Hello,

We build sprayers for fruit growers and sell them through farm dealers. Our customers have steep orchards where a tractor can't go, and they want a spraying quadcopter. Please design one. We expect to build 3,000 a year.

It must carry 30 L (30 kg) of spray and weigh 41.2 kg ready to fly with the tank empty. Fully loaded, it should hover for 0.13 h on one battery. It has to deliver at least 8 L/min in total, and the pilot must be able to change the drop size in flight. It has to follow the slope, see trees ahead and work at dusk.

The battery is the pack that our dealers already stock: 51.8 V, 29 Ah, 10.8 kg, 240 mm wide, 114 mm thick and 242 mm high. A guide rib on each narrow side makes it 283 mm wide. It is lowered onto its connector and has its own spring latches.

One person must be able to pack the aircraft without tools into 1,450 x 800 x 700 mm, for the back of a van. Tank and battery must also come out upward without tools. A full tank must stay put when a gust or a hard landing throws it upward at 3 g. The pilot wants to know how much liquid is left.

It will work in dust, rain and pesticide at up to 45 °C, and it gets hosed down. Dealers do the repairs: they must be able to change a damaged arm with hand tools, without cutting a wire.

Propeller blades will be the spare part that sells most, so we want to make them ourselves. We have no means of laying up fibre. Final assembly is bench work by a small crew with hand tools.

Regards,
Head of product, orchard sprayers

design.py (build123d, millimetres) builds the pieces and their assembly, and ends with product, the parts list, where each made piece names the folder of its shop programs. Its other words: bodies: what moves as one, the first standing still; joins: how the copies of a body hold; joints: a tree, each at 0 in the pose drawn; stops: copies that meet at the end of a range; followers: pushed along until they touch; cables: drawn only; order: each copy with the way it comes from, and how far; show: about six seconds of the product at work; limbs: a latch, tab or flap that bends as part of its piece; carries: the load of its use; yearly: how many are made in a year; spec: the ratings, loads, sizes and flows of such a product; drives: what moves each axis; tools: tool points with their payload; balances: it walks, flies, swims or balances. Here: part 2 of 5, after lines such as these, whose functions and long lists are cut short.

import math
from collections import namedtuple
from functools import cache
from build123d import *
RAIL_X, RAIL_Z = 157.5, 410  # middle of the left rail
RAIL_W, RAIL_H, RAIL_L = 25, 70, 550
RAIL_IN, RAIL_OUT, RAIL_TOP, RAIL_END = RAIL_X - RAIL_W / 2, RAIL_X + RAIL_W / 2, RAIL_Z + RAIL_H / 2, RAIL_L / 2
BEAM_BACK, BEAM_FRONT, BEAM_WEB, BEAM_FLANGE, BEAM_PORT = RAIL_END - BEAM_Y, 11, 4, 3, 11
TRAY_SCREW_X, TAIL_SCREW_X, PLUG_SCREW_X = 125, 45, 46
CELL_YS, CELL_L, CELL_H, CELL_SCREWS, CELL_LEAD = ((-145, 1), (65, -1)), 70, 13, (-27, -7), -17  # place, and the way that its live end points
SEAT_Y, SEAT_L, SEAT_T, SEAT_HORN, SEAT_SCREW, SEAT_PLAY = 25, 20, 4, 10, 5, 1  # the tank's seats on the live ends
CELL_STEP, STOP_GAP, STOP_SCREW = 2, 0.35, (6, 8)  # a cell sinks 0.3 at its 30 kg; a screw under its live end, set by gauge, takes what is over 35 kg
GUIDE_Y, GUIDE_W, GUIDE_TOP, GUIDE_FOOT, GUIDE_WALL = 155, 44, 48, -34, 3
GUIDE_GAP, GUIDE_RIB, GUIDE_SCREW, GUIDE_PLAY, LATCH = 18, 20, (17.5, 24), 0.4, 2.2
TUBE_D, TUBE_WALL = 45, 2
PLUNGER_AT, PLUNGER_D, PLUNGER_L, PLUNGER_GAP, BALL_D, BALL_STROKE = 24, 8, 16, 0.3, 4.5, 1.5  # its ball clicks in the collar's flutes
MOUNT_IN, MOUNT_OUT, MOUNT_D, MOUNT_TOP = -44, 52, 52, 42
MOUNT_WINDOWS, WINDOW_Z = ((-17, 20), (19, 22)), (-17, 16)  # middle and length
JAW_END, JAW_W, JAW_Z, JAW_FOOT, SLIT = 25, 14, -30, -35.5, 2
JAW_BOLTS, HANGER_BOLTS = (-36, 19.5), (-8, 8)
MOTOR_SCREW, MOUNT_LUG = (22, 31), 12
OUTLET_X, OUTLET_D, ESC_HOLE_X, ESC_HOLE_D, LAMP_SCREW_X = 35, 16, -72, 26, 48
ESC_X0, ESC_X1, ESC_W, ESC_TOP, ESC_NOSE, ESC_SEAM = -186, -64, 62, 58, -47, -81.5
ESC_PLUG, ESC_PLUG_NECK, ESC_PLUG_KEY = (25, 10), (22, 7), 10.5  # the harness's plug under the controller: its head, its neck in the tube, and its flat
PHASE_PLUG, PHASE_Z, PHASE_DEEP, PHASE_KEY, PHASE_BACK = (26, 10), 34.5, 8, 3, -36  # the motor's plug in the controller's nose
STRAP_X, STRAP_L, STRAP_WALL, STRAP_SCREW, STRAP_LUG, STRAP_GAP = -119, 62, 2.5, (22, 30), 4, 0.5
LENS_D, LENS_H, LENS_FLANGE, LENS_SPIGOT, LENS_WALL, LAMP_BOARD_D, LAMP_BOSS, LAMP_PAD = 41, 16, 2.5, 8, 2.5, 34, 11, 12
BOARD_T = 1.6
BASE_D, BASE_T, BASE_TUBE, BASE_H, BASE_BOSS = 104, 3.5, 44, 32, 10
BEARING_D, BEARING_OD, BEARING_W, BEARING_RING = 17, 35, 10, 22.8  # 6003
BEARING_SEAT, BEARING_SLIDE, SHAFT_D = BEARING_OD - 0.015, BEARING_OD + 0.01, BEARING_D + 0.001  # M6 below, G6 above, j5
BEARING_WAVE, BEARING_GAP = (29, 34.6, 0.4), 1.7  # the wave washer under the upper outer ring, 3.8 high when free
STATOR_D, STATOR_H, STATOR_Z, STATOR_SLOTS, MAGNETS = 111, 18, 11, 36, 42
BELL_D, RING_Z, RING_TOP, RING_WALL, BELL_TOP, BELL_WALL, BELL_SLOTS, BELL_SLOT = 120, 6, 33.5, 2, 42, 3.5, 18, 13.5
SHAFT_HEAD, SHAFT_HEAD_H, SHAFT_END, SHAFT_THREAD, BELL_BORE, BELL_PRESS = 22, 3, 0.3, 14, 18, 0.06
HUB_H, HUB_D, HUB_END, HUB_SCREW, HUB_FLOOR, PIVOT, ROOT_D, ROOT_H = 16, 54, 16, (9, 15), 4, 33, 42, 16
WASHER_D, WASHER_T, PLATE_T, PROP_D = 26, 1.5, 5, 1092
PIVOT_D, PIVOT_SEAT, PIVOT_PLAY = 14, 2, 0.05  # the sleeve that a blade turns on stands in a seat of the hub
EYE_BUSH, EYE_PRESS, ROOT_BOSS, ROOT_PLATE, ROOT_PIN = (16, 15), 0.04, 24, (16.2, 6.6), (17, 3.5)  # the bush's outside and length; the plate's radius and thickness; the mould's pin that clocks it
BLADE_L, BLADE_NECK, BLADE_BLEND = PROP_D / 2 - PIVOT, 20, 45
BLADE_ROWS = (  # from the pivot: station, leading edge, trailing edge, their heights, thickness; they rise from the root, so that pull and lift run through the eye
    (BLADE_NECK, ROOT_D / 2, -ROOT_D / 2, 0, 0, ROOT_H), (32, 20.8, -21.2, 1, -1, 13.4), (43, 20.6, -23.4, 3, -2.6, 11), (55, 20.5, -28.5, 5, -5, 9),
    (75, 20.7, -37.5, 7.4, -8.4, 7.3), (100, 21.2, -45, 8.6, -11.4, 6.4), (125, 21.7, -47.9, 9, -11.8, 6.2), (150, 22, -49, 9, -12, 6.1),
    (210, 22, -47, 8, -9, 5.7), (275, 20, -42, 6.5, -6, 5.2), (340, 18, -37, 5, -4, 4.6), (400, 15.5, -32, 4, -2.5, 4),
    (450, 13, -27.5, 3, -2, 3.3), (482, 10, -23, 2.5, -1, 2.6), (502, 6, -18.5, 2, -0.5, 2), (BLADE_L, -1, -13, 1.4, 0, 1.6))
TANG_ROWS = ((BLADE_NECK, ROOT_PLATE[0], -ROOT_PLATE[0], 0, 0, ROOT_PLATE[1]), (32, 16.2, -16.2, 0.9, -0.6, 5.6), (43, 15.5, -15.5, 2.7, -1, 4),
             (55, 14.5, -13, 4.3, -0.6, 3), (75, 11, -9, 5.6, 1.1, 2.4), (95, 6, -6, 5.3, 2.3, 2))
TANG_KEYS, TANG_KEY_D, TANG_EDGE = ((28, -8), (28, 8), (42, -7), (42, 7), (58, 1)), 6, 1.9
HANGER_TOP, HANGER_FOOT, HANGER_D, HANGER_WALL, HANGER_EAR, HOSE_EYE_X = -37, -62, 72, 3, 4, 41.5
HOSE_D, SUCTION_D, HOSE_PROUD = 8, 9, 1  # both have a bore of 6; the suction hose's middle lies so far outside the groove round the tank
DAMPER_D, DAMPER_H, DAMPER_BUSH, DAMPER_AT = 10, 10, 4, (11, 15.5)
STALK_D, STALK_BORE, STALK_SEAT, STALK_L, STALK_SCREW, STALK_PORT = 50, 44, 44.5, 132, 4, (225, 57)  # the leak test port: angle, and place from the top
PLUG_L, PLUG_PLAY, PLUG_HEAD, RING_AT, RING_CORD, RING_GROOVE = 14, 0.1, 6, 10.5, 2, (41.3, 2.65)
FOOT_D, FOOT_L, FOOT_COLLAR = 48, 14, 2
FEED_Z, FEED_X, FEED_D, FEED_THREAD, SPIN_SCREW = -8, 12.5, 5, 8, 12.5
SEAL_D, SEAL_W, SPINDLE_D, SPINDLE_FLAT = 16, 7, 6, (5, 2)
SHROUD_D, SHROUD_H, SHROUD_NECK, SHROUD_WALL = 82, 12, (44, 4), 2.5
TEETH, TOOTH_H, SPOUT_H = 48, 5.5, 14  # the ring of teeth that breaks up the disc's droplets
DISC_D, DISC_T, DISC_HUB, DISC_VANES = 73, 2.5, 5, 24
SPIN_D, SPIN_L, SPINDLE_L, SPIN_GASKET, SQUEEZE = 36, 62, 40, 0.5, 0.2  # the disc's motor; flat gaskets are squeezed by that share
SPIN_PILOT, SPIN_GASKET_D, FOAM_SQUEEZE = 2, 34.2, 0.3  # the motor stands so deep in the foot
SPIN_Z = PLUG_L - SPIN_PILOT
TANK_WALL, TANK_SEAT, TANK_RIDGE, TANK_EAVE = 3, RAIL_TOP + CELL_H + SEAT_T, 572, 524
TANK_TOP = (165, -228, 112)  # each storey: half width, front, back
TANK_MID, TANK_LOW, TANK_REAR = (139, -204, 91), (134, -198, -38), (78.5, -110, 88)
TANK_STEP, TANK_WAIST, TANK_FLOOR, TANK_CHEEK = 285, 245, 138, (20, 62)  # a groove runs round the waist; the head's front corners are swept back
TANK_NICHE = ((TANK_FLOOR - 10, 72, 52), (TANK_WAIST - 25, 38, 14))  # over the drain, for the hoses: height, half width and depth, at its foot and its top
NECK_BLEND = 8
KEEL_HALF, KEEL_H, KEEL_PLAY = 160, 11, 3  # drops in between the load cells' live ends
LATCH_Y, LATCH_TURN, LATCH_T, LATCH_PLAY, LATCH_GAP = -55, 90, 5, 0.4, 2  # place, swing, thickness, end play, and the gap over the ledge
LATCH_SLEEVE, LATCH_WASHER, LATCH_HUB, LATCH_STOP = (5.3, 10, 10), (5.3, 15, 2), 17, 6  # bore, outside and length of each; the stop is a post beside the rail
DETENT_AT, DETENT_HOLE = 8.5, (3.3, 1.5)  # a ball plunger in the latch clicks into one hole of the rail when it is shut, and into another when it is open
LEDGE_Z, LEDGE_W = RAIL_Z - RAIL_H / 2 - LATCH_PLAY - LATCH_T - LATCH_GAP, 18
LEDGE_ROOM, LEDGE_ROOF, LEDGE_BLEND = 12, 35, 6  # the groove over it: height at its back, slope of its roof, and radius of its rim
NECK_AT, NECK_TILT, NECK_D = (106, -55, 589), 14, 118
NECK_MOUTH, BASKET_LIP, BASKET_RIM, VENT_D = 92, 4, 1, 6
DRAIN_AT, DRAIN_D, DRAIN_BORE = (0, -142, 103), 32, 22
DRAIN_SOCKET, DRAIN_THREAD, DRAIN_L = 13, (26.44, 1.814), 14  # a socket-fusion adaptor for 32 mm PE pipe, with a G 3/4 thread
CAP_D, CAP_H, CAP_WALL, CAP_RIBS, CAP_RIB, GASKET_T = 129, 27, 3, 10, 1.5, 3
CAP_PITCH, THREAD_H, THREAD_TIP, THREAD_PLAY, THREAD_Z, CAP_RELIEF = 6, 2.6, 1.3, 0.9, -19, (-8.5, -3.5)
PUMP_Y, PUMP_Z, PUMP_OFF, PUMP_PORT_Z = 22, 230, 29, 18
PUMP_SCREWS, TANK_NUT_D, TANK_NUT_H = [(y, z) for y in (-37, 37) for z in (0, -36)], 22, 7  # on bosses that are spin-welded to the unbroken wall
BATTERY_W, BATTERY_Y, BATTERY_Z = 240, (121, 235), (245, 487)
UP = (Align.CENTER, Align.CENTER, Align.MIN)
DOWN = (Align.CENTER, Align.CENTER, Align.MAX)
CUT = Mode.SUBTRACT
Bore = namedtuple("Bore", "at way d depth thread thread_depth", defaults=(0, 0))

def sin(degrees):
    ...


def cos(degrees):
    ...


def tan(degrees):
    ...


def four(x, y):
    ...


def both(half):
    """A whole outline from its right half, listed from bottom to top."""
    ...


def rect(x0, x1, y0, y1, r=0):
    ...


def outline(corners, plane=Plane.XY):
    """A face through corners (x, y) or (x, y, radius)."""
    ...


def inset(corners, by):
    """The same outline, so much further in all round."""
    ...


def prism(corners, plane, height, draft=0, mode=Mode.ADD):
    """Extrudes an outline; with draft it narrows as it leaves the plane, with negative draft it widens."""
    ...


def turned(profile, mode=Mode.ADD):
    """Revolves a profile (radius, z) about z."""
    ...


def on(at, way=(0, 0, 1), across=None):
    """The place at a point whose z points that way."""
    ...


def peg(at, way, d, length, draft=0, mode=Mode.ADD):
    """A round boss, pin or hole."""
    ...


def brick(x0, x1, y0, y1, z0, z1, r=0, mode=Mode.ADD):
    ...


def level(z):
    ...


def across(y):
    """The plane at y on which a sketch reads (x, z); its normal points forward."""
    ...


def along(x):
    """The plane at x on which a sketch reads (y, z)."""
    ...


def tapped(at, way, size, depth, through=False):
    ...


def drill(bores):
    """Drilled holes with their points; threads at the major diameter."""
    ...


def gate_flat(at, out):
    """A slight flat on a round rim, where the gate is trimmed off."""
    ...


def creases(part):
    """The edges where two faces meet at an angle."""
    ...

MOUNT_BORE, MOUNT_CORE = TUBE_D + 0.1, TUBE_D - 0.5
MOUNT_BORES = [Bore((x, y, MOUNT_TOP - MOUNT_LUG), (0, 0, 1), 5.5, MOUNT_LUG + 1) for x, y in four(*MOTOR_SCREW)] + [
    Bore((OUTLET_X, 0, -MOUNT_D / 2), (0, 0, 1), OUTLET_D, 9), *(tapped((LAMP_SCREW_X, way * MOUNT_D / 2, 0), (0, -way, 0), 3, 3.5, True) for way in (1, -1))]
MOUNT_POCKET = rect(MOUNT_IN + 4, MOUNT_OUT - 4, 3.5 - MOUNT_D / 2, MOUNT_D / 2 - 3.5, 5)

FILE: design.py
@cache
def motor_mount_casting():
    """A windowed sleeve with clamping jaws below and the motor's deck above."""
    r, length = MOUNT_D / 2, MOUNT_OUT - MOUNT_IN
    with BuildPart() as mount:
        prism([(0, 17), (18, 17), (r, 23), (r, MOUNT_TOP), (0, MOUNT_TOP)], along(MOUNT_IN), length)
        prism([(MOUNT_IN + 1, -20), (MOUNT_IN + 1, JAW_FOOT, 4), (JAW_END, JAW_FOOT, 4), (JAW_END, -20)], Plane.XZ, -3.5, 1)
        for x in JAW_BOLTS + HANGER_BOLTS:
            prism([(x - 4.8, -20), (x - 4.8, JAW_FOOT + 0.7, 4.5), (x + 4.8, JAW_FOOT + 0.7, 4.5), (x + 4.8, -20)], Plane.XZ, -JAW_W / 2, 2)
        for x in (-MOTOR_SCREW[0], MOTOR_SCREW[0]):
            y = MOTOR_SCREW[1] + 6.5
            with BuildPart():
                prism([(x - 7.5, r - 1), (x + 7.5, r - 1), (x + 6.5, y, 6), (x - 6.5, y, 6)], level(MOUNT_TOP), -MOUNT_LUG - 1)
                split(bisect_by=Plane((x, r + 1, MOUNT_TOP - MOUNT_LUG), z_dir=(0, -sin(0.55), cos(0.55))))
        mirror(about=Plane.XZ)
        peg((MOUNT_IN, 0, 0), (1, 0, 0), MOUNT_D, length)
        for x, way in ((MOUNT_IN, 1), (MOUNT_OUT, -1)):
            peg((x, 0, 0), (way, 0, 0), MOUNT_CORE, length / 2, 0.6, CUT)
        for x, long in MOUNT_WINDOWS:
            for way in (1, -1):
                prism(rect(x - long / 2, x + long / 2, *WINDOW_Z, 4), Plane.XZ, way * (r + 1), -1.5, CUT)
        prism(MOUNT_POCKET, level(MOUNT_TOP), r + 0.5 - MOUNT_TOP, 2.5, CUT)
        for x, y in four(*MOTOR_SCREW):
            peg((x, y, MOUNT_TOP), (0, 0, -1), 4.9, MOUNT_LUG - 1.5, 1.5, CUT)
        prism(rect(MOUNT_IN - 1, MOUNT_IN + 6, -PHASE_PLUG[0] / 2 - 1, PHASE_PLUG[0] / 2 + 1), level(MOUNT_TOP), -13, 3, CUT)  # for the phase plug
        for x in JAW_BOLTS + HANGER_BOLTS:
            for way in (1, -1):
                peg((x, 0, JAW_Z), (0, way, 0), 4.4, r + 1, -1.2, CUT)
    return mount.part


def make_motor_mount():
    with BuildPart() as mount:
        add(motor_mount_casting())
        peg((MOUNT_IN, 0, 0), (1, 0, 0), MOUNT_BORE, MOUNT_OUT - MOUNT_IN, mode=CUT)
        brick(MOUNT_IN, MOUNT_OUT, -SLIT / 2, SLIT / 2, JAW_FOOT - 1, -20, mode=CUT)
        drill(MOUNT_BORES)
    return mount.part


BASE_BORES = [tapped((x, y, 0), (0, 0, 1), 5, BASE_BOSS, True) for x, y in four(*MOTOR_SCREW)]
BASE_GATE = (BASE_D / 2 - 0.25, 0, 0)
BASE_VENT = (37, 20)  # radius and diameter
UPPER_SEAT = BASE_H - BEARING_W - BEARING_GAP


@cache
def motor_base_casting():
    r, tube, bore = BASE_D / 2, BASE_TUBE / 2, BEARING_OD / 2
    with BuildPart() as base:
        turned([(bore - 0.3, 0), (r, 0), (r - 0.2, BASE_T + 2), (r - 3, BASE_T + 2), (r - 3.3, BASE_T, 1), (tube + 2.6, BASE_T, 1.5), (tube + 2.2, STATOR_Z + 0.4),
                (tube + 0.8, STATOR_Z + 0.4), (tube + 0.3, BASE_H), (bore - 0.3, BASE_H), (bore - 0.7, UPPER_SEAT + 0.4), (bore - 1.7, UPPER_SEAT + 0.4),
                (bore - 2, BASE_H / 2), (bore - 1.7, BEARING_W - 0.4), (bore - 0.7, BEARING_W - 0.4)])
        for b in BASE_BORES:
            peg(b.at, b.way, 11, BASE_BOSS, 2)
        with PolarLocations(BASE_VENT[0], 4):
            Cone(BASE_VENT[1] / 2, BASE_VENT[1] / 2 + 0.3, BASE_T + 1, align=UP, mode=CUT)
        gate_flat(BASE_GATE, (1, 0, 0))
    return base.part


def make_motor_base():
    """The lower bearing is pressed in and takes the thrust; the upper one slides on its wave washer."""
    tube, bore, slide = BASE_TUBE / 2, BEARING_SEAT / 2, BEARING_SLIDE / 2
    with BuildPart() as base:
        add(motor_base_casting())
        turned([(tube + 4, STATOR_Z), (tube, STATOR_Z), (tube, BASE_H - 0.5), (tube - 0.5, BASE_H), (tube + 4, BASE_H)], CUT)
        turned([(0, 0), (bore + 0.4, 0), (bore, 0.4), (bore, BEARING_W), (0, BEARING_W)], CUT)
        turned([(0, BASE_H), (slide + 0.4, BASE_H), (slide, BASE_H - 0.4), (slide, UPPER_SEAT), (0, UPPER_SEAT)], CUT)
        drill(BASE_BORES)
    return base.part


def make_stator():
    """Wound and potted stator on its spider, sold with the magnet ring."""
    r, top = STATOR_D / 2, STATOR_Z + STATOR_H
    with BuildPart() as stator:
        with BuildSketch(level(STATOR_Z)):
            Circle(44.5)
            Circle(39.5, mode=CUT)
            with PolarLocations(32, 6):
                Rectangle(17, 6)
            Circle(BASE_TUBE / 2 + 4)
            Circle(BASE_TUBE / 2 + 0.03, mode=CUT)
            with PolarLocations(r - 1.1, STATOR_SLOTS):
                Rectangle(2, 8)
        extrude(amount=STATOR_H)
        with BuildSketch(level(STATOR_Z - 3.5)):
            with PolarLocations(r - 6.7, STATOR_SLOTS):
                Rectangle(9.4, 6.6)
        extrude(amount=top - STATOR_Z + 7)
    return stator.part


def make_magnet_ring():
    r = BELL_D / 2
    with BuildPart() as ring:
        turned([(r - RING_WALL, RING_Z), (r - 0.6, RING_Z), (r, RING_Z + 0.6), (r, RING_TOP), (r - RING_WALL, RING_TOP)])
        with BuildSketch(level(STATOR_Z)):
            with PolarLocations(r - RING_WALL - 0.8, MAGNETS):
                Rectangle(2.2, 7)
        extrude(amount=STATOR_H)
    return ring.part


BELL_SPIGOT, BELL_SKIRT, BELL_HUB = BELL_D - 2 * RING_WALL - 0.06, RING_TOP - 3, 28
BELL_GATE = (0, BELL_D / 2 - 0.2, RING_TOP - 0.4)
BELL_BORES = [tapped((x, y, BELL_TOP - 8), (0, 0, 1), 4, 8, True) for x, y in four(*HUB_SCREW)]


@cache
def motor_bell_casting():
    r, ceiling, hub = BELL_D / 2, BELL_TOP - BELL_WALL, BELL_HUB / 2
    with BuildPart() as bell:
        turned([(BELL_BORE / 2 - 0.9, BELL_TOP), (r - 0.3, BELL_TOP, 2), (r, RING_TOP - 0.4), (BELL_SPIGOT / 2 + 0.5, RING_TOP - 0.4), (BELL_SPIGOT / 2 + 0.4, BELL_SKIRT),
                (r - 4.2, BELL_SKIRT), (r - 4.6, ceiling, 1), (hub + 0.3, ceiling, 1), (hub, BASE_H + 1.5), (11.2, BASE_H + 1.5), (11, BASE_H - 0.4), (BELL_BORE / 2 - 0.6, BASE_H - 0.4)])
        for b in BELL_BORES:
            peg(b.at, b.way, 8.5, 5, -3)
        for k in range(BELL_SLOTS):  # cooling slots
            prism(both([(BELL_SLOT / 2, BELL_SKIRT - 1), (BELL_SLOT / 2 - 0.2, ceiling - 0.3, 3)]), Plane(Rot(0, 0, 360 * k / BELL_SLOTS) * along(r - 7).location), 9, mode=CUT)
        gate_flat(BELL_GATE, (0, 1, 0))
    return bell.part


def make_motor_bell():
    with BuildPart() as bell:
        add(motor_bell_casting())
        turned(rect(BELL_SPIGOT / 2, BELL_D, BELL_SKIRT - 1, RING_TOP), CUT)
        peg((0, 0, BASE_H), (0, 0, -1), BELL_HUB, 1, mode=CUT)
        Cylinder(BELL_BORE / 2, 2 * BELL_TOP + 2, mode=CUT)
        drill(BELL_BORES)
    return bell.part


SHAFT_BORE = tapped((0, 0, SHAFT_END), (0, 0, 1), 6, SHAFT_THREAD)


def make_motor_shaft():
    r, seat, head, top = SHAFT_D / 2, (BELL_BORE + BELL_PRESS) / 2, SHAFT_HEAD / 2, BELL_TOP + SHAFT_HEAD_H
    with BuildPart() as shaft:
        turned([(0, SHAFT_END), (r - 0.5, SHAFT_END), (r, SHAFT_END + 1), (r, BASE_H + 0.5), (seat, BASE_H + 2), (seat, BELL_TOP), (head, BELL_TOP), (head, top - 0.5), (head - 0.5, top), (0, top)])
        drill([SHAFT_BORE])
    return shaft.part


def hub_plan(end, middle):
    """A lozenge round the two blade pivots."""
    lean = math.degrees(math.asin((middle - end) / PIVOT))
    return [(0, -middle / cos(lean), middle), *((PIVOT + end, way * end * tan(45 - lean / 2), end - 0.01) for way in (-1, 1)),
            (0, middle / cos(lean), middle), *((-PIVOT - end, way * end * tan(45 - lean / 2), end - 0.01) for way in (1, -1))]


HUB_GATE = (0, HUB_D / 2 - 0.2, 0)
HUB_BORES = [tapped((x, 0, HUB_H), (0, 0, -1), 8, HUB_H, True) for x in (-PIVOT, PIVOT)]


@cache
def propeller_hub_casting():
    plan = hub_plan(HUB_END, HUB_D / 2)
    with BuildPart() as hub:
        prism(plan, Plane.XY, HUB_H, 1.5)
        with BuildPart(mode=CUT):  # cored from above, between the pivots' bosses
            prism(inset(plan, 2.8), level(HUB_H), HUB_FLOOR - HUB_H, 2)
            for x in (-PIVOT, PIVOT):
                peg((x, 0, HUB_H), (0, 0, -1), PIVOT_D + 5, HUB_H, -1, CUT)
                prism(rect(min(x, 2 * x), max(x, 2 * x), -2, 2), level(HUB_H), -HUB_H, -2, CUT)
        peg((0, 0, 0), (0, 0, 1), SHAFT_HEAD + 0.1, HUB_FLOOR, -1, CUT)
        for x, y in four(*HUB_SCREW):
            peg((x, y, 0), (0, 0, 1), 4.5, HUB_FLOOR, -2, CUT)
        for b in HUB_BORES:
            peg(b.at, b.way, b.d - 0.6, HUB_H, 2, CUT)
        gate_flat(HUB_GATE, (0, 1, 0))
    return hub.part


def make_propeller_hub():
    with BuildPart() as hub:
        add(propeller_hub_casting())
        for b in HUB_BORES:
            peg(b.at, b.way, PIVOT_D, PIVOT_SEAT, mode=CUT)
            peg(b.at, b.way, PIVOT_D + 0.6, 1, 45, CUT)
        drill(HUB_BORES)
    return hub.part


PLATE_PLAN, PLATE_HOLE = hub_plan(HUB_END + 1, HUB_END + 5), 8.4


def make_hub_plate():
    with BuildPart() as plate:
        prism(PLATE_PLAN, Plane.XY, PLATE_T)
        with Locations((-PIVOT, 0), (PIVOT, 0)):
            Cylinder(PLATE_HOLE / 2, PLATE_T, align=UP, mode=CUT)
    return plate.part


def blade_section(x, lead, trail, lead_z, trail_z, thick, edge=1):
    """A cambered aerofoil with small lands at both edges, which runs without a step into the root's rectangle."""
    root = cos(90 * min(1, (x - BLADE_NECK) / BLADE_BLEND)) ** 4
    land, skins = (edge + (thick - edge) * root) / 2, []
    for side in (1, -1):
        points, draft = [], land * tan(0.7)
        for t in (0, 0.04, 0.14, 0.32, 0.55, 0.78, 1):
            swell, camber = 2.6 * math.sqrt(t) * (1 - t), (1 - root) * 0.14 * (lead - trail) * t * (1 - t)
            points.append(Vector(x, lead - draft + (trail - lead + 2 * draft) * t, lead_z + (trail_z - lead_z) * t + camber + side * (land + (thick / 2 - land) * swell)))
        skins.append(points)
    (upper, lower), nose, tail = skins, Vector(x, lead, lead_z), Vector(x, trail, trail_z)
    return Wire([Edge.make_spline(upper), Edge.make_line(upper[-1], tail), Edge.make_line(tail, lower[-1]),
                 Edge.make_spline(lower[::-1]), Edge.make_line(lower[0], nose), Edge.make_line(nose, upper[0])])


@cache
def blade_body():
    return Solid.make_loft([blade_section(*row) for row in BLADE_ROWS])


@cache
def tang_body():
    return Solid.make_loft([blade_section(*row, TANG_EDGE) for row in TANG_ROWS])


def root_pins():
    """The die's pins for the keys' holes, and the pin that clocks the root."""
    return [Solid.make_cone(d / 2, d / 2 - high * tan(3), high, Plane((x, y, -ROOT_H / 2)))
            for x, y, d, high in (*((x, y, TANG_KEY_D + 1, ROOT_H) for x, y in TANG_KEYS), (ROOT_PIN[0], 0, ROOT_PIN[1], ROOT_H / 2))]


@cache
def blade_root_blank():
    r, thick = ROOT_PLATE
    with BuildPart() as root:
        for way in (1, -1):
            prism([(-r, -r, r - 2.5), (BLADE_NECK + 2, -r), (BLADE_NECK + 2, r), (-r, r, r - 2.5)], Plane.XY, way * thick / 2, 0.7)
        split(bisect_by=along(BLADE_NECK), keep=Keep.BOTTOM)
        add(tang_body())
        bore, boss, top = EYE_BUSH[0] / 2 - 0.3, ROOT_BOSS / 2, ROOT_H / 2
        turned([(0, -top), (boss - 0.2, -top), (boss, -thick / 2), (boss, thick / 2), (boss - 0.2, top), (0, top)])
        turned([(0, -top), (bore, -top), (bore - 0.4, 0), (bore, top), (0, top)], CUT)
    return root.part


@cache
def blade_root_casting():
    with BuildPart() as root:
        add(blade_root_blank())
        add(root_pins(), mode=CUT)
    return root.part


@cache
def make_blade_root_ccw():
    with BuildPart() as root:
        add(blade_root_casting())
        Cylinder(EYE_BUSH[0] / 2, ROOT_H, mode=CUT)
        peg((0, 0, ROOT_H / 2), (0, 0, -1), EYE_BUSH[0] + 0.6, 1, 45, CUT)
    return root.part


def make_blade_root_cw():
    return mirror(make_blade_root_ccw(), Plane.XZ)


@cache
def blade_outside():
    r = ROOT_D / 2
    with BuildPart() as blade:
        for way in (1, -1):
            prism([(-r, -r, r - 3), (r + 2, -r), (r + 2, r), (-r, r, r - 3)], Plane.XY, way * ROOT_H / 2, 0.7)
        split(bisect_by=along(BLADE_NECK), keep=Keep.BOTTOM)
        add(blade_body())
    return blade.part


@cache
def make_blade_ccw():
    """At 3600 rpm the pivot holds 6.8 kN: 41 MPa in the plastic, 107 in the root. The keys carry it, and the loop round the boss would alone."""
    with BuildPart() as blade:
        add(blade_outside())
        add(blade_root_casting(), mode=CUT)
        Cylinder(ROOT_BOSS / 2 - 1, ROOT_H, mode=CUT)
        add(root_pins()[-1], mode=CUT)
    return blade.part


def make_blade_cw():
    return mirror(make_blade_ccw(), Plane.XZ)


def keyed_head(play=0):
    """The outline of the controller plug's head."""
    with BuildSketch(level(TUBE_D / 2)) as head:
        with Locations((ESC_HOLE_X, 0)):
            Circle(ESC_PLUG[0] / 2 + play)
        with Locations((ESC_HOLE_X + ESC_PLUG_KEY + play + 5, 0)):
            Rectangle(10, ESC_PLUG[0], mode=CUT)
    return head.sketch


def phase_section(play=0):
    """The phase plug's outline, (y, z), with one corner cut off as its key."""
    y, low, high = PHASE_PLUG[0] / 2, PHASE_Z - PHASE_PLUG[1] / 2, PHASE_Z + PHASE_PLUG[1] / 2
    return inset([(-y, low, 1), (y, low, 1), (y, high - PHASE_KEY), (y - PHASE_KEY, high), (-y, high, 1)], -play)


def make_controller_plug():
    """Moulded on the arm's leads, whose pull it leads into the tube; the lamp's lead plugs into its neck.
    Without its grommet it slips through the tube's hole, and the arm comes off the harness."""
    with BuildPart() as plug:
        extrude(keyed_head(), ESC_PLUG[1])
        chamfer(plug.edges().group_by(Axis.Z)[-1], 0.8)
        peg((ESC_HOLE_X, 0, TUBE_D / 2), (0, 0, -1), *ESC_PLUG_NECK)
    return plug.part


def make_phase_plug():
    """Its flange stands between controller and mount, so that it cannot work out."""
    with BuildPart() as plug:
        prism(phase_section(), along(ESC_NOSE - PHASE_DEEP), PHASE_BACK - ESC_NOSE + PHASE_DEEP)
        chamfer(plug.edges().group_by(Axis.X)[0], 0.5)
        prism(rect(-PHASE_PLUG[0] / 2 - 5, PHASE_PLUG[0] / 2 + 5, PHASE_Z - 7, PHASE_Z + 7, 2), along(ESC_NOSE), MOUNT_IN - 0.2 - ESC_NOSE)
    return plug.part


def make_speed_controller():
    z, half = TUBE_D / 2, ESC_W / 2
    with BuildPart() as esc:
        brick(ESC_X0, ESC_SEAM - 1, -half, half, z, ESC_TOP - 6, 5)
        brick(ESC_SEAM + 1, ESC_X1, -half, half, z, ESC_TOP - 6, 3)
        brick(ESC_SEAM - 2, ESC_SEAM + 2, 2 - half, half - 2, z, ESC_TOP - 8)
        brick(ESC_X1 - 1, ESC_NOSE, -half + 6, half - 6, z, MOUNT_TOP - 0.5, 2)
        for way in (1, -1):  # a sunk panel in each side of the plugs' housing
            prism(rect(ESC_SEAM + 5, ESC_X1 - 4, z + 12, ESC_TOP - 10, 1.5), across(way * half), way * 1.5, mode=CUT)
        extrude(keyed_head(0.05), ESC_PLUG[1] + 0.1, mode=CUT)
        prism(phase_section(0.05), along(ESC_NOSE), -PHASE_DEEP - 0.1, mode=CUT)
        for x0, x1 in ((ESC_X0 + 1, ESC_X0 + 10), (-116, -84), (-79, ESC_X1 - 1)):
            brick(x0, x1, 3 - half, half - 3, ESC_TOP - 6, ESC_TOP, 2)
        with Locations((-146, 0, ESC_TOP - 6)), GridLocations(7, 0, 8, 1):
            Box(2.5, ESC_W - 8, 5.5, align=UP)
        for x, y in four(*STRAP_SCREW):
            peg((STRAP_X + x, y, z), (0, 0, 1), 11, 12)
            peg((STRAP_X + x, y, z), (0, 0, 1), 4, 10, mode=CUT)
    return esc.part


STRAP_TOP = TUBE_D / 2 - STRAP_GAP


def strap_section(r):
    lean = r + STRAP_TOP * tan(1.5)
    return [(lean, STRAP_TOP), (-lean, STRAP_TOP), (-r * tan(44.25), -r, r - 0.01), (r * tan(44.25), -r, r - 0.01)]


def make_controller_strap():
    r = TUBE_D / 2
    with BuildPart() as strap:
        prism(strap_section(r + STRAP_WALL), along(-STRAP_L / 2), STRAP_L)
        for x in (-STRAP_SCREW[0], STRAP_SCREW[0]):
            prism(rect(x - 7, x + 7, -STRAP_SCREW[1] - 6, STRAP_SCREW[1] + 6, 5), level(STRAP_TOP), -STRAP_LUG, 0.8)
        prism(strap_section(r), along(-STRAP_L / 2), STRAP_L, mode=CUT)
        prism(rect(-STRAP_L / 2, STRAP_L / 2, -60, 60), level(STRAP_TOP), -60, 0.7, Mode.INTERSECT)
        prism([(-18, -r - 5), (18, -r - 5), (16, -4, 13), (-16, -4, 13)], across(40), 80, mode=CUT)
        with Locations(*four(*STRAP_SCREW)):
            Cylinder(4.5 / 2, TUBE_D, align=UP, mode=CUT)
    return strap.part


LENS_BORES = [Bore((0, way * LENS_D / 2, LAMP_SCREW_X - MOUNT_OUT), (0, -way, 0), 3.1, 4) for way in (1, -1)]  # the screws' tips stand in them as pins


def lens_room(wall):
    r = LENS_D / 2 - wall
    return [(0, -LENS_SPIGOT - 1), (r, -LENS_SPIGOT - 1), (r - 0.6, LENS_H - 2 - wall, 6 - wall), (0, LENS_H - wall)]


@cache
def lamp_lens_moulding():
    r = LENS_D / 2 - 0.1
    with BuildPart() as lens:
        turned([(0, LENS_H), (r - 0.5, LENS_H - 2, 6), (r, LENS_FLANGE), (TUBE_D / 2, LENS_FLANGE), (TUBE_D / 2, 0), (r, 0), (r - 0.1, 0.6 - LENS_SPIGOT),
                (r - 0.6, -LENS_SPIGOT), (0, -LENS_SPIGOT)])
        turned(lens_room(LENS_WALL), CUT)
        for x in (-LAMP_BOSS, LAMP_BOSS):
            peg((x, 0, BOARD_T), (0, 0, 1), 4.6, LENS_H - LENS_WALL - BOARD_T, -1)
            peg((x, 0, BOARD_T), (0, 0, 1), 1.85, 9, 0.6, CUT)
    return lens.part


def make_lamp_lens():
    with BuildPart() as lens:
        add(lamp_lens_moulding())
        drill(LENS_BORES)
    return lens.part


def make_lamp_board():
    with BuildPart() as board:
        Cylinder(LAMP_BOARD_D / 2, BOARD_T, align=UP)
        with Locations((-LAMP_BOSS, 0), (LAMP_BOSS, 0)):
            Cylinder(2.4 / 2, BOARD_T, align=UP, mode=CUT)
    return board.part


# ======== Mist nozzle
HANGER_BORES = [Bore((x, JAW_W / 2 + HANGER_EAR, JAW_Z), (0, -1, 0), 4.5, JAW_W + 2 * HANGER_EAR + 1) for x in HANGER_BOLTS]


@cache
def nozzle_hanger_moulding():
    r, ceiling = HANGER_D / 2, HANGER_TOP - HANGER_WALL
    with BuildPart() as hanger:
        turned([(0, HANGER_TOP), (r, HANGER_TOP), (r, ceiling), (r - 0.2, ceiling - 3), (r - 2, ceiling - 6), (r - 2.6, HANGER_FOOT), (r - 4.8, HANGER_FOOT),
                (r - 5.6, ceiling, 1), (0, ceiling)])
        prism([(r - 6, -10), (HOSE_EYE_X + 9, -9, 8), (HOSE_EYE_X + 9, 9, 8), (r - 6, 10)], level(ceiling), HANGER_WALL, 2)
        for way in (1, -1):
            prism(rect(HANGER_BOLTS[0] - 6, HANGER_BOLTS[1] + 6, way * (JAW_W / 2 - 0.03), way * (JAW_W / 2 + HANGER_EAR + 0.07), 1), level(HANGER_TOP), JAW_Z + 4.5 - HANGER_TOP, 0.55)
        for x, y, d in ((HOSE_EYE_X, 0, HOSE_D + 2.5), (24.5, 0, 11), *((x, y, 3.4) for x, y in four(*DAMPER_AT))):
            peg((x, y, ceiling), (0, 0, 1), d, HANGER_WALL, mode=CUT)
    return hanger.part


def make_nozzle_hanger():
    with BuildPart() as hanger:
        add(nozzle_hanger_moulding())
        drill(HANGER_BORES)
    return hanger.part

STALK_BORES = [Bore((0, way * STALK_D / 2, z), (0, -way, 0), 3.4, 5) for z in (-STALK_SCREW, STALK_SCREW - STALK_L) for way in (1, -1)]
PORT_WAY = Vector(cos(STALK_PORT[0]), sin(STALK_PORT[0]))
PORT_BORE = tapped(tuple(PORT_WAY * STALK_D / 2 - Vector(0, 0, STALK_PORT[1])), tuple(-PORT_WAY), 3, (STALK_D - STALK_BORE) / 2, True)


def make_nozzle_stalk():
    r, seat, bore, deep = STALK_D / 2, STALK_SEAT / 2, STALK_BORE / 2, PLUG_L + 1
    end = [(bore, deep + 0.5), (seat, deep), (seat, 1), (seat + 0.5, 0), (r - 0.4, 0), (r, 0.4)]
    with BuildPart() as stalk:
        turned([*((x, -z) for x, z in end), *((x, z - STALK_L) for x, z in reversed(end))])
        drill([*STALK_BORES, PORT_BORE])
    return stalk.part


PLUG_R = (STALK_SEAT - PLUG_PLAY) / 2


def plug_profile(way):
    """The spigot that enters the stalk, with its O-ring groove, from the shoulder to the tip."""
    groove, a, b = RING_GROOVE[0] / 2, RING_AT - RING_GROOVE[1] / 2, RING_AT + RING_GROOVE[1] / 2
    return [(x, way * z) for x, z in ((STALK_D / 2, 0), (PLUG_R, 0), (PLUG_R, a), (groove, a), (groove, b), (PLUG_R, b), (PLUG_R, PLUG_L - 0.8), (PLUG_R - 0.8, PLUG_L))]


def plug_bores(way):
    return [tapped((0, side * PLUG_R, way * STALK_SCREW), (0, -side, 0), 3, 4.5) for side in (1, -1)]


LEAD_THREAD, LEAD_CORE, LEAD_DEEP = 8, 6.8, 12
TOP_BORES = plug_bores(-1) + [tapped((x, y, PLUG_HEAD), (0, 0, -1), 3, 6.5) for x, y in four(*DAMPER_AT)]


def make_nozzle_top():
    with BuildPart() as top:
        turned([(LEAD_CORE / 2, PLUG_HEAD), (STALK_D / 2 - 0.5, PLUG_HEAD), (STALK_D / 2, PLUG_HEAD - 0.5), *plug_profile(-1), (LEAD_CORE / 2, -PLUG_L)])
        peg((0, 0, PLUG_HEAD), (0, 0, -1), LEAD_THREAD, LEAD_DEEP, mode=CUT)
        drill(TOP_BORES)
    return top.part


FOOT_BORES = plug_bores(1) + [Bore((0, y, -FOOT_L), (0, 0, 1), 3.4, FOOT_L + PLUG_L + 1) for y in (-SPIN_SCREW, SPIN_SCREW)] + [
    Bore((FOOT_D / 2, 0, FEED_Z), (-1, 0, 0), 6.8, FOOT_D / 2 - FEED_X + 0.5, FEED_THREAD, 10), Bore((FEED_X, 0, -FOOT_L), (0, 0, 1), FEED_D, FOOT_L + FEED_Z)]


PILOT_R, RECESS_R = SPIN_D / 2 + 0.02, SPIN_GASKET_D / 2 + 0.1
MOTOR_SEAT = [(PILOT_R + 0.4, PLUG_L), (PILOT_R, PLUG_L - 0.4), (PILOT_R, SPIN_Z), (RECESS_R, SPIN_Z), (RECESS_R, SPIN_Z - (1 - SQUEEZE) * SPIN_GASKET)]


def make_nozzle_foot():
    """Centres the disc's motor on its shaft seal, and leads the liquid in to the disc."""
    bore, seal = SPINDLE_D / 2 + 0.5, SEAL_D / 2
    with BuildPart() as foot:
        turned([(bore, SEAL_W - FOOT_L), (seal, SEAL_W - FOOT_L), (seal, 0.5 - FOOT_L), (seal + 0.5, -FOOT_L), (FOOT_D / 2 - 0.5, -FOOT_L), (FOOT_D / 2, 0.5 - FOOT_L),
                (FOOT_D / 2, -FOOT_COLLAR), (STALK_D / 2, -FOOT_COLLAR), *plug_profile(1), *MOTOR_SEAT, (bore, MOTOR_SEAT[-1][1])])
        drill(FOOT_BORES)
    return foot.part


def shroud_face(wall):
    """The shroud's outside, or a surface so far inside it, from its middle to its rim."""
    r, neck, drop = SHROUD_D / 2 - wall, SHROUD_NECK[0] / 2 - wall, SHROUD_NECK[1] + wall
    return [(4.5, -wall), (neck, -wall), (neck + 0.5, -drop), (r - 0.4, -drop - 1, 3.5 - wall), (r, -SHROUD_H)]


def make_disc_shroud():
    with BuildPart() as shroud:
        turned(shroud_face(0) + shroud_face(SHROUD_WALL)[::-1])
        with Locations((0, SPIN_SCREW), (0, -SPIN_SCREW)):
            Cylinder(3.4 / 2, SHROUD_WALL, align=DOWN, mode=CUT)
        peg((FEED_X, 0, 0), (0, 0, -1), FEED_D + 4, SPOUT_H, 0.7)  # spout
        peg((FEED_X, 0, 0), (0, 0, -1), FEED_D + 0.3, SPOUT_H, -0.7, CUT)
        with BuildSketch(level(-SHROUD_H)):
            with PolarLocations((SHROUD_D - SHROUD_WALL) / 2, TEETH, 180 / TEETH):
                Rectangle(SHROUD_WALL - 0.3, 2.6)
        extrude(amount=-TOOTH_H, taper=2)
    return shroud.part


def make_spray_disc():
    """Flat, with radial vanes that shear the film into droplets and throw them against the shroud's teeth."""
    r = DISC_D / 2
    with BuildPart() as disc:
        turned([(0, 0), (5.5, 0), (5.7, DISC_T - DISC_HUB), (r, DISC_T - DISC_HUB), (r, -DISC_HUB), (0, -DISC_HUB)])
        with BuildSketch(level(DISC_T - DISC_HUB)):
            with PolarLocations(r - 10, DISC_VANES):
                Rectangle(18, 1.4)
        extrude(amount=2, taper=3)
        with BuildSketch():
            Circle(SPINDLE_FLAT[0] / 2 + 0.03)
            with Locations((SPINDLE_FLAT[1] + 1.03, 0)):
                Rectangle(2, 6, mode=CUT)
        extrude(amount=-DISC_HUB, mode=CUT)
    return disc.part


SPIN_GASKET_HOLES = [(0, 0, SPINDLE_D + 2), (0, -SPIN_SCREW, 3.2), (0, SPIN_SCREW, 3.2)]


def make_motor_gasket():
    """Keeps what creeps along the motor's screws out of the stalk."""
    with BuildPart() as gasket:
        Cylinder(SPIN_GASKET_D / 2, SPIN_GASKET, align=UP)
        for x, y, d in SPIN_GASKET_HOLES:
            peg((x, y, 0), (0, 0, 1), d, SPIN_GASKET, mode=CUT)
    return gasket.part


def make_disc_motor():
    with BuildPart() as motor:
        turned([(SPINDLE_D / 2 + 0.03, 0), (SPIN_D / 2, 0), (SPIN_D / 2, SPIN_L, 2), (0, SPIN_L), (0, SPIN_L - 12), (SPINDLE_D / 2 + 0.03, SPIN_L - 12),
                (SPINDLE_D / 2 + 0.03, 45), (9, 45), (9, 10), (SPINDLE_D / 2 + 0.03, 10)])
        with Locations((0, SPIN_SCREW), (0, -SPIN_SCREW)):
            Cylinder(1.5, 7, align=UP, mode=CUT)
    return motor.part


def make_disc_spindle():
    r, seat, end = SPINDLE_D / 2, SPINDLE_FLAT[0] / 2, -SPINDLE_L - DISC_HUB + 0.3
    with BuildPart() as spindle:
        turned([(0, SPIN_L - 12.5), (r, SPIN_L - 12.5), (r, 44.9), (8.5, 44.9), (8.5, 10.1), (r, 10.1), (r, -SPINDLE_L), (seat, -SPINDLE_L), (seat, end), (2, end), (2, end - 6.5), (0, end - 6.5)])
        brick(SPINDLE_FLAT[1], 4, -3, 3, end, -SPINDLE_L, mode=CUT)
    return spindle.part


ELBOW_OUT, ELBOW_UP, ELBOW_SEAT = 11.5, 23, 15


def make_feed_elbow():
    with BuildPart() as elbow:
        peg((0, 0, 0), (-1, 0, 0), FEED_THREAD, FEED_THREAD)
        with BuildSketch(Plane.YZ):
            RegularPolygon(5, 6, major_radius=False)
        extrude(amount=4)
        peg((4, 0, 0), (1, 0, 0), 9, ELBOW_OUT - 4)
        peg((ELBOW_OUT, 0, -5), (0, 0, 1), HOSE_D + 5, ELBOW_UP + 5)
        peg((-FEED_THREAD, 0, 0), (1, 0, 0), FEED_D, ELBOW_OUT + FEED_THREAD, mode=CUT)
        peg((ELBOW_OUT, 0, -3), (0, 0, 1), 6, ELBOW_UP + 3, mode=CUT)
        peg((ELBOW_OUT, 0, ELBOW_UP), (0, 0, -1), HOSE_D, ELBOW_SEAT, mode=CUT)
    return elbow.part


# ======== Tank unit
NECK = Location(NECK_AT, (0, NECK_TILT, 0))
DRAIN = on(DRAIN_AT, (0, -1, 0), (1, 0, 0))
TANK_BORES = [Bore(DRAIN_AT, (0, 1, 0), DRAIN_BORE, TANK_WALL + 2)]


def storey(plan, z0, z1, corner, edge):
    """One storey of the tank, with bevelled corners and rounded edges."""
    half, front, back = plan
    with BuildPart() as part:
        prism(both([(half - corner, front), (half, front + corner), (half, back - corner), (half - corner, back)]), level(z0), z1 - z0)
        fillet(part.edges(), edge)
    return part.part


def tank_head():
    """The gabled storey that stands on the load cells."""
    half, front, back = TANK_TOP
    with BuildPart() as head:
        prism(both([(half - TANK_CHEEK[0], front, 28), (half, front + TANK_CHEEK[1], 40), (half, back, 32)]), level(TANK_SEAT), 130)
        prism(both([(2 * half, 400), (2 * half, 2 * TANK_EAVE - TANK_RIDGE), (0, TANK_RIDGE, 120)]), across(back + 5), back - front + 10, mode=Mode.INTERSECT)
        fillet([e for e in head.edges() if e.bounding_box().min.Z > TANK_EAVE - 10 and e.geom_type != GeomType.LINE], 20)
        fillet(head.edges().group_by(Axis.Z)[0], 9)
    return head.part


def tank_foot():
    """The lowest storey, with the niche in its front."""
    front = TANK_LOW[1]
    with BuildPart() as niche:
        prism(both([(half, z) for z, half, _ in TANK_NICHE]), across(front + 60), 80)
        prism([(front - 20, z) for z, _, _ in reversed(TANK_NICHE)] + [(front + deep, z) for z, _, deep in TANK_NICHE], Plane.YZ.offset(-100), 200, mode=Mode.INTERSECT)
        fillet(niche.edges(), 9)
    with BuildPart() as foot:
        add(storey(TANK_LOW, TANK_FLOOR, TANK_WAIST + 2, 28, 14))
        add(niche.part, mode=CUT)
        fillet(creases(foot.part), 7)
    return foot.part


def tank_middle():
    """The storey between the rails. A groove along each flank forms the ledge for the latch; its roof slopes, so that the tank drains."""
    _, front, back = TANK_MID
    root, wide = TANK_MID[0] - LEDGE_W, LEDGE_W + 5
    groove = [(root, LEDGE_Z, 3), (root + wide, LEDGE_Z), (root + wide, LEDGE_Z + LEDGE_ROOM + wide * tan(LEDGE_ROOF)), (root, LEDGE_Z + LEDGE_ROOM, 5)]
    with BuildPart() as middle:
        add(storey(TANK_MID, TANK_STEP, TANK_SEAT + 30, 30, 16))
        for side in (1, -1):
            prism([(side * x, *rest) for x, *rest in groove], across(back), back - front, mode=CUT)
        fillet(creases(middle.part), LEDGE_BLEND)
    return middle.part


@cache
def tank_storeys():
    with BuildPart() as sump:
        prism(both([(19, DRAIN_AT[2] - 24), (78, TANK_FLOOR + 30)]), across(TANK_LOW[2] - 3), 84)
        fillet(sump.edges(), 12)
    keel = (KEEL_HALF, *(y + end * (CELL_L / 2 + KEEL_PLAY) for y, end in CELL_YS))
    drain = [(0, 0), (DRAIN_D / 2, 0, 1), (DRAIN_D / 2, -40), (0, -40)]
    with BuildPart() as tank:
        add(tank_foot())
        for shape, blend in ((storey(TANK_LOW, TANK_WAIST - 2, TANK_STEP + 35, 28, 14), 5), (sump.part, 6), (storey(TANK_REAR, TANK_FLOOR + 4, TANK_STEP + 40, 10, 12), 6),
                             (tank_middle(), 5), (tank_head(), 5), (storey(keel, TANK_SEAT - KEEL_H, TANK_SEAT + 20, 6, 6), KEEL_PLAY),
                             (DRAIN * Solid.revolve(outline(drain, Plane.XZ), 360, Axis.Z), 3)):
            add(shape)
            fillet(creases(tank.part), blend)
    return tank.part


def with_neck(storeys, wall=0):
    """The filler's neck, blended into the roof; or a surface so far inside."""
    r = NECK_D / 2 - wall
    neck = [(0, -wall), (r, -wall, 4 - wall), (r, -30 - wall / 5, 6 + wall), (r + 9.4, -52, 8 - wall), (r - 10, -78), (0, -78)]
    with BuildPart() as tank:
        add(storeys)
        add(NECK * Solid.revolve(outline(neck, Plane.XZ), 360, Axis.Z))
        fillet([e for e in creases(tank.part) if (e @ 0.5).Z > TANK_EAVE - 10], NECK_BLEND + wall)
    return tank.part


@cache
def tank_body():
    return with_neck(tank_storeys())


@cache
def tank_room():
    return with_neck(tank_storeys().solid().offset_3d([], -TANK_WALL, kind=Kind.ARC), TANK_WALL)


def thread_turn(crest, z, share=1):
    """One turn of the filler's 60 degree thread, from that height."""
    deep, tip = THREAD_H + 0.5, THREAD_TIP / 2
    section = outline([(crest - deep, z - tip - deep * tan(30)), (crest, z - tip), (crest, z + tip), (crest - deep, z + tip + deep * tan(30))], Plane.XZ)
    return Solid.sweep(section, Edge.make_helix(CAP_PITCH, share * CAP_PITCH, crest, center=(0, 0, z)), is_frenet=True)


@cache
def tank_outside():
    with BuildPart() as tank:
        add(tank_body())
        for k in range(2):
            add(NECK * Rot(0, 0, 90) * thread_turn(NECK_D / 2 + THREAD_H, THREAD_Z + k * CAP_PITCH))
    return tank.part


def make_tank():
    with BuildPart() as tank:
        add(tank_outside())
        add(tank_room(), mode=CUT)
        with Locations(NECK):
            Cylinder(NECK_MOUTH / 2, TANK_WALL + 2, align=DOWN, mode=CUT)
        drill(TANK_BORES)
    return tank.part


CAP_SEAT, CAP_BOSS = (1 - FOAM_SQUEEZE) * GASKET_T, CAP_WALL + 1.2
CAP_BORE, CAP_ROOT = NECK_D + 2 * THREAD_PLAY, NECK_D / 2 + THREAD_H + THREAD_PLAY
CAP_THREAD_Z = THREAD_Z - CAP_SEAT + THREAD_PLAY * tan(30) - 0.05  # drawn up against the ridge's lower flank


@cache
def filler_cap_moulding():
    """From its inner face."""
    r, low = CAP_D / 2, CAP_WALL - CAP_H
    with BuildPart() as cap:
        turned([(VENT_D / 2, 0), (CAP_BORE / 2, 0), (CAP_BORE / 2 + 0.22, low), (r + 0.3, low), (r - 0.2, CAP_WALL, 4), (9, CAP_WALL), (8, CAP_BOSS), (VENT_D / 2, CAP_BOSS)])
        for k in range(CAP_RIBS):
            prism([(r - 2, -7), (r + CAP_RIB, -4, 1.5), (r + CAP_RIB, 4, 1.5), (r - 2, 7)], Plane(Pos(0, 0, low) * Rot(0, 0, 360 * k / CAP_RIBS)), CAP_H - 5, 1)
    return cap.part


def make_filler_cap():  # its thread is cut after moulding
    with BuildPart() as cap:
        add(filler_cap_moulding())
        for k in range(-2, 3):
            add(thread_turn(CAP_ROOT, CAP_THREAD_Z + k * CAP_PITCH, 0.5 if k == 2 else 1), mode=CUT)
        turned(rect(CAP_BORE / 2 - 1, CAP_ROOT + 0.1, *CAP_RELIEF), CUT)
    return cap.part


GASKET_D = (NECK_MOUTH + 2 * BASKET_LIP + 2, CAP_BORE + 0.8)  # it seats on the neck, outside the basket's rim


def make_cap_gasket():
    """Closed-cell foam, which about 100 N squeeze."""
    with BuildPart() as gasket:
        Cylinder(GASKET_D[1] / 2, GASKET_T, align=UP)
        Cylinder(GASKET_D[0] / 2, GASKET_T, align=UP, mode=CUT)
    return gasket.part


def make_vent_valve():
    """Rubber duckbill valve, pushed through the cap from inside."""
    r = VENT_D / 2 + 0.15
    with BuildPart() as valve:
        turned([(1.5, -9), (r, -1.5), (r + 3, -1.5), (r + 3, 0), (r, 0), (r, CAP_BOSS), (r + 0.5, CAP_BOSS), (r - 0.5, CAP_BOSS + 1), (1.5, CAP_BOSS + 1), (1.5, -1.5), (0.8, -9)])
    return valve.part


def make_filler_basket():
    r = NECK_MOUTH / 2 - 0.3
    with BuildPart() as basket:
        turned([(r + BASKET_LIP, 0), (r + BASKET_LIP, BASKET_RIM), (r - 1.2, BASKET_RIM), (r - 1.2, -4), (r - 13, -59), (0, -59), (0, -60), (r - 12, -60), (r, -4), (r, 0)])
        for k in range(6):  # windows; the mesh in them is not drawn
            prism([(-12, -50, 3), (12, -50, 3), (15, -12, 3), (-15, -12, 3)], Plane(Rot(0, 0, 60 * k) * along(25).location), 30, mode=CUT)
    return basket.part


SPOUT_AT, SPOUT_L, SPOUT_LEAN = (9, 0, 28), 26, 55  # the strainer's two outlets, from the drain's mouth
SPOUT_WAY = Vector(0, cos(SPOUT_LEAN), sin(SPOUT_LEAN))


def make_drain_adaptor():
    r, thread_r = DRAIN_D / 2, DRAIN_THREAD[0] / 2
    with BuildPart() as adaptor:
        turned([(r, -DRAIN_SOCKET), (22, -DRAIN_SOCKET), (23, 1 - DRAIN_SOCKET), (23, DRAIN_L, 4), (thread_r, DRAIN_L), (thread_r, 2), (DRAIN_BORE / 2, 2), (DRAIN_BORE / 2, 0), (r, 0)])
    return adaptor.part


def make_sump_strainer():
    x, y, z = SPOUT_AT
    with BuildPart() as strainer:
        turned([(0, 3), (DRAIN_THREAD[0] / 2, 3), (DRAIN_THREAD[0] / 2, DRAIN_L), (17, DRAIN_L), (17, DRAIN_L + 4), (15, DRAIN_L + 5), (15, z + 12, 4), (0, z + 12)])
        peg((0, 0, 3), (0, 0, -1), 20, 38)  # the screen
        for way in (1, -1):
            peg((way * x, y, z), SPOUT_WAY, 11, SPOUT_L)
            peg(Vector(way * x, y, z) + SPOUT_WAY * SPOUT_L, -SPOUT_WAY, SUCTION_D + 4, 9)  # union nut
        for way in (1, -1):
            peg((way * x, y, z), SPOUT_WAY, 6, SPOUT_L, mode=CUT)
        peg((0, 0, -35), (0, 0, 1), 16, z + 43, mode=CUT)
    return strainer.part


PUMP_HEAD, PUMP_TOP, PUMP_FOOT, PUMP_RIBS = 27, 38, -90, 12


def make_pump():
    """Diaphragm pump with its brushless motor and driver below the head; the foot plate lies toward -x."""
    with BuildPart() as pump:
        brick(-PUMP_OFF + 2, 25, -PUMP_HEAD, PUMP_HEAD, -32, PUMP_TOP - 8, 8)
        peg((0, 0, PUMP_TOP - 8), (0, 0, 1), 38, 8, 8)
        for k in range(PUMP_RIBS):
            prism([(15, PUMP_TOP - 8), (21, PUMP_TOP - 8), (19.5, PUMP_TOP, 1), (15, PUMP_TOP)], Plane(Rot(0, 0, 360 * (k + 0.5) / PUMP_RIBS) * across(1).location), 2)
        peg((0, 0, PUMP_TOP), (0, 0, 1), 9, 6)
        peg((0, 0, -32), (0, 0, -1), 48, -PUMP_FOOT - 32)
        brick(20, 27, -12, 12, -36, 20, 2)
        prism(rect(-44, 44, -44, 12, 6), along(-PUMP_OFF), 3)
        for y, z in PUMP_SCREWS:
            peg((-PUMP_OFF, y, z), (1, 0, 0), 5.5, 3, mode=CUT)
        for way in (1, -1):
            peg((0, way * PUMP_HEAD, PUMP_PORT_Z), (0, -way, 0), 12, 10, mode=CUT)
        peg((0, -PUMP_HEAD, PUMP_PORT_Z), (0, 1, 0), 7, 2 * PUMP_HEAD, mode=CUT)
        turned([(0, PUMP_FOOT), (4.03, PUMP_FOOT), (4.03, -78), (14, -78), (14, -40), (4.03, -40), (4.03, -24), (13, -24), (13, -8), (0, -8)], CUT)
    return pump.part


def make_pump_rotor():
    with BuildPart() as rotor:
        turned([(0, PUMP_FOOT + 0.5), (4, PUMP_FOOT + 0.5), (4, -77.9), (13.5, -77.9), (13.5, -40.1), (4, -40.1), (4, -10), (0, -10)])
        peg((2, 0, -22), (0, 0, 1), 18, 10)  # the eccentric
    return rotor.part


BARB_L, METER_L, METER_AT, COUPLING_OUT, COUPLING_UP = 22, 44, 20, 6, 20


def make_hose_barb():
    """Its union nut clamps the hose."""
    with BuildPart() as barb:
        turned([(0, -8), (6, -8), (6, 0), (5.5, 0), (5.5, BARB_L), (0, BARB_L)])
        hexagon(15, 0, 5)
        hexagon(SUCTION_D + 4, BARB_L - 11, BARB_L)
        Cylinder(2.5, 60, mode=CUT)
    return barb.part


def make_flow_meter():
    with BuildPart() as meter:
        turned([(0, -8), (6, -8), (6, 0), (8, 0), (8, 6), (5.5, 6), (5.5, METER_L - 9), (5, METER_L - 9), (5, METER_L - 4), (5.5, METER_L - 4), (5.5, METER_L - 1), (4.8, METER_L), (0, METER_L)])
        peg((0, -12, METER_AT), (0, 1, 0), 26, 24)
        peg((0, 12, METER_AT), (0, 1, 0), 8, 5)
        Cylinder(3, 3 * METER_L, mode=CUT)
    return meter.part


def make_hose_coupling():
    """Elbow that latches on the meter's spigot, and is let go before the tank is lifted out."""
    with BuildPart() as coupling:
        turned([(0, 0), (5.5, 0), (5.5, -4.05), (5.05, -4.05), (5.05, -6), (5.8, -10), (8.5, -10), (8.5, 1), (6, 3), (6, COUPLING_OUT + 6, 3), (0, COUPLING_OUT + 6)])
        peg((0, 0, COUPLING_OUT), (0, 1, 0), HOSE_D + 3, COUPLING_UP)
        peg((0, -2, COUPLING_OUT), (0, 1, 0), 6, COUPLING_UP + 2, mode=CUT)
        Cylinder(3, COUPLING_OUT, align=UP, mode=CUT)
    return coupling.part


PLUG_BODY, PLUG_FRONT, PLUG_TOP, PLUG_Y, TERMINAL_X = (54, 17), 211, 432, 220.5, 18  # the battery's socket
BLADE_XS, BLADE_W, BLADE_H, PILOT_X, PILOT_D, PILOT_H = (-30, -14, 14, 30), 13, 18, 46, 6, 26  # two blades a pole, between two pilot pins


def make_battery():
    half, (y0, y1), (z0, z1) = BATTERY_W / 2, BATTERY_Y, BATTERY_Z
    rib, rest = RAIL_IN - GUIDE_WALL - GUIDE_PLAY, RAIL_Z + GUIDE_TOP - 1
    with BuildPart() as battery:
        brick(-half, half, y0, y1, z0, z1, 14)
        fillet(battery.edges().group_by(Axis.Z)[-1] + battery.edges().group_by(Axis.Z)[0], 6)
        brick(-rib, rib, GUIDE_Y - GUIDE_GAP / 2 + GUIDE_PLAY, GUIDE_Y + GUIDE_GAP / 2 - GUIDE_PLAY, RAIL_Z + GUIDE_FOOT - 14, rest)
        brick(-rib + 3, rib - 3, GUIDE_Y - 16, GUIDE_Y + 16, rest, rest + 14, 3)
        latch = RAIL_Z + GUIDE_FOOT - GUIDE_PLAY
        prism(both([(rib, latch - 10), (rib + LATCH, latch - 1), (rib + LATCH, latch)]), across(GUIDE_Y + 5), 10)  # spring latches
        brick(-65, 65, y0 + 28, y1 - 28, z1 - 34, z1, 12, CUT)
        brick(-66, 66, (y0 + y1) / 2 - 11, (y0 + y1) / 2 + 11, z1 - 12, z1)  # handle
        peg((90, y1 - 40, z1), (0, 0, 1), 18, 2)  # power button
        for way in (1, -1):
            with Locations((way * half, 205, 330)), GridLocations(0, 14, 1, 3):
                Box(5, 6, 130, mode=CUT)
        brick(-PLUG_BODY[0] - 1, PLUG_BODY[0] + 1, PLUG_FRONT - 1, y1, z0, PLUG_TOP + 0.5, mode=CUT)
        for x in BLADE_XS:
            brick(x - BLADE_W / 2 - 0.5, x + BLADE_W / 2 + 0.5, PLUG_Y - 1.5, PLUG_Y + 1.5, PLUG_TOP, PLUG_TOP + BLADE_H + 1, mode=CUT)
        brick(-4.2, 4.2, PLUG_Y - 3.2, PLUG_Y + 3.2, PLUG_TOP, PLUG_TOP + 9, mode=CUT)
        for x in (-PILOT_X, PILOT_X):
            peg((x, PLUG_Y, PLUG_TOP), (0, 0, 1), PILOT_D + 0.2, PILOT_H + 1, mode=CUT)
            peg((x, PLUG_Y, PLUG_TOP), (0, 0, 1), PILOT_D + 3.2, 2, 45, CUT)
    return battery.part


def make_battery_socket():
    """Its contacts and pilot pins float 1 mm each way in its body, so that the guides alone carry the pack; drawn as one."""
    (half, high), back, top = PLUG_BODY, RAIL_END - BEAM_WEB, PLUG_TOP + BLADE_H
    with BuildPart() as socket:
        brick(-half, half, PLUG_FRONT, back, RAIL_Z - high, RAIL_Z + high, 2)
        brick(3 - half, half - 3, PLUG_FRONT, BATTERY_Y[1] - 2, RAIL_Z + high, PLUG_TOP, 3)
        brick(-4, 4, PLUG_Y - 3, PLUG_Y + 3, PLUG_TOP, PLUG_TOP + 8, 1)  # data contacts
        for x in BLADE_XS:
            prism([(PLUG_Y + y, z) for y, z in both([(1.5, PLUG_TOP), (1.5, top - 3), (0.5, top)])], along(x - BLADE_W / 2), BLADE_W)
        for way in (1, -1):
            peg((way * PILOT_X, PLUG_Y, PLUG_TOP), (0, 0, 1), PILOT_D, PILOT_H - 5)
            peg((way * PILOT_X, PLUG_Y, PLUG_TOP + PILOT_H - 5), (0, 0, 1), PILOT_D, 5, 20)
            peg((way * PLUG_SCREW_X, back, RAIL_Z), (0, -1, 0), 4, 12, mode=CUT)
    return socket.part


def make_load_cell():
    live = SEAT_Y - SEAT_L / 2
    with BuildPart() as cell:
        prism([(-CELL_L / 2, 0), (0, 0), (0, CELL_STEP), (CELL_L / 2, CELL_STEP), (CELL_L / 2, CELL_H), (live, CELL_H), (live, CELL_H - 1), (0, CELL_H - 1), (0, 8), (-CELL_L / 2, 8)], along(-11), 22)
        peg((-11, 8, 7), (1, 0, 0), 6, 22, mode=CUT)
        with Locations(*((0, y) for y in CELL_SCREWS)):
            Cylinder(4.5 / 2, 8, align=UP, mode=CUT)
        for y in (-SEAT_SCREW, SEAT_SCREW):
            peg((0, SEAT_Y + y, CELL_H), (0, 0, -1), 3, 8, mode=CUT)
    return cell.part


HORN_X = TANK_TOP[0] + SEAT_PLAY - RAIL_X


def make_tank_seat():
    """Lies on a load cell's live end, x outward; its horn keeps the tank's head clear of the rails."""
    top = SEAT_T + SEAT_HORN
    with BuildPart() as seat:
        prism([(-12, 0), (HORN_X + 4, 0), (HORN_X + 3.8, top, 0.8), (HORN_X + 1.8, top), (HORN_X, top - 2.5), (HORN_X - 0.1, SEAT_T, 2), (-11.9, SEAT_T, 1)], across(SEAT_L / 2), SEAT_L)
        prism(rect(-20, 20, -SEAT_L / 2, SEAT_L / 2), Plane.XY, top, 1, Mode.INTERSECT)
        for y in (-SEAT_SCREW, SEAT_SCREW):
            peg((0, y, 0), (0, 0, 1), 3.4, SEAT_T, mode=CUT)
            peg((0, y, SEAT_T / 2), (0, 0, 1), 6.4, SEAT_T, mode=CUT)
    return seat.part


LATCH_H, STOP_AT = LATCH_SLEEVE[2] - LATCH_PLAY, (RAIL_W + LATCH_STOP) / 2
LATCH_BORES = [Bore((0, 0, -LATCH_H), (0, 0, 1), LATCH_SLEEVE[1] + 0.2, LATCH_H + 1), tapped((DETENT_AT, DETENT_AT, -LATCH_H), (0, 0, 1), PLUNGER_D, LATCH_H, True)]
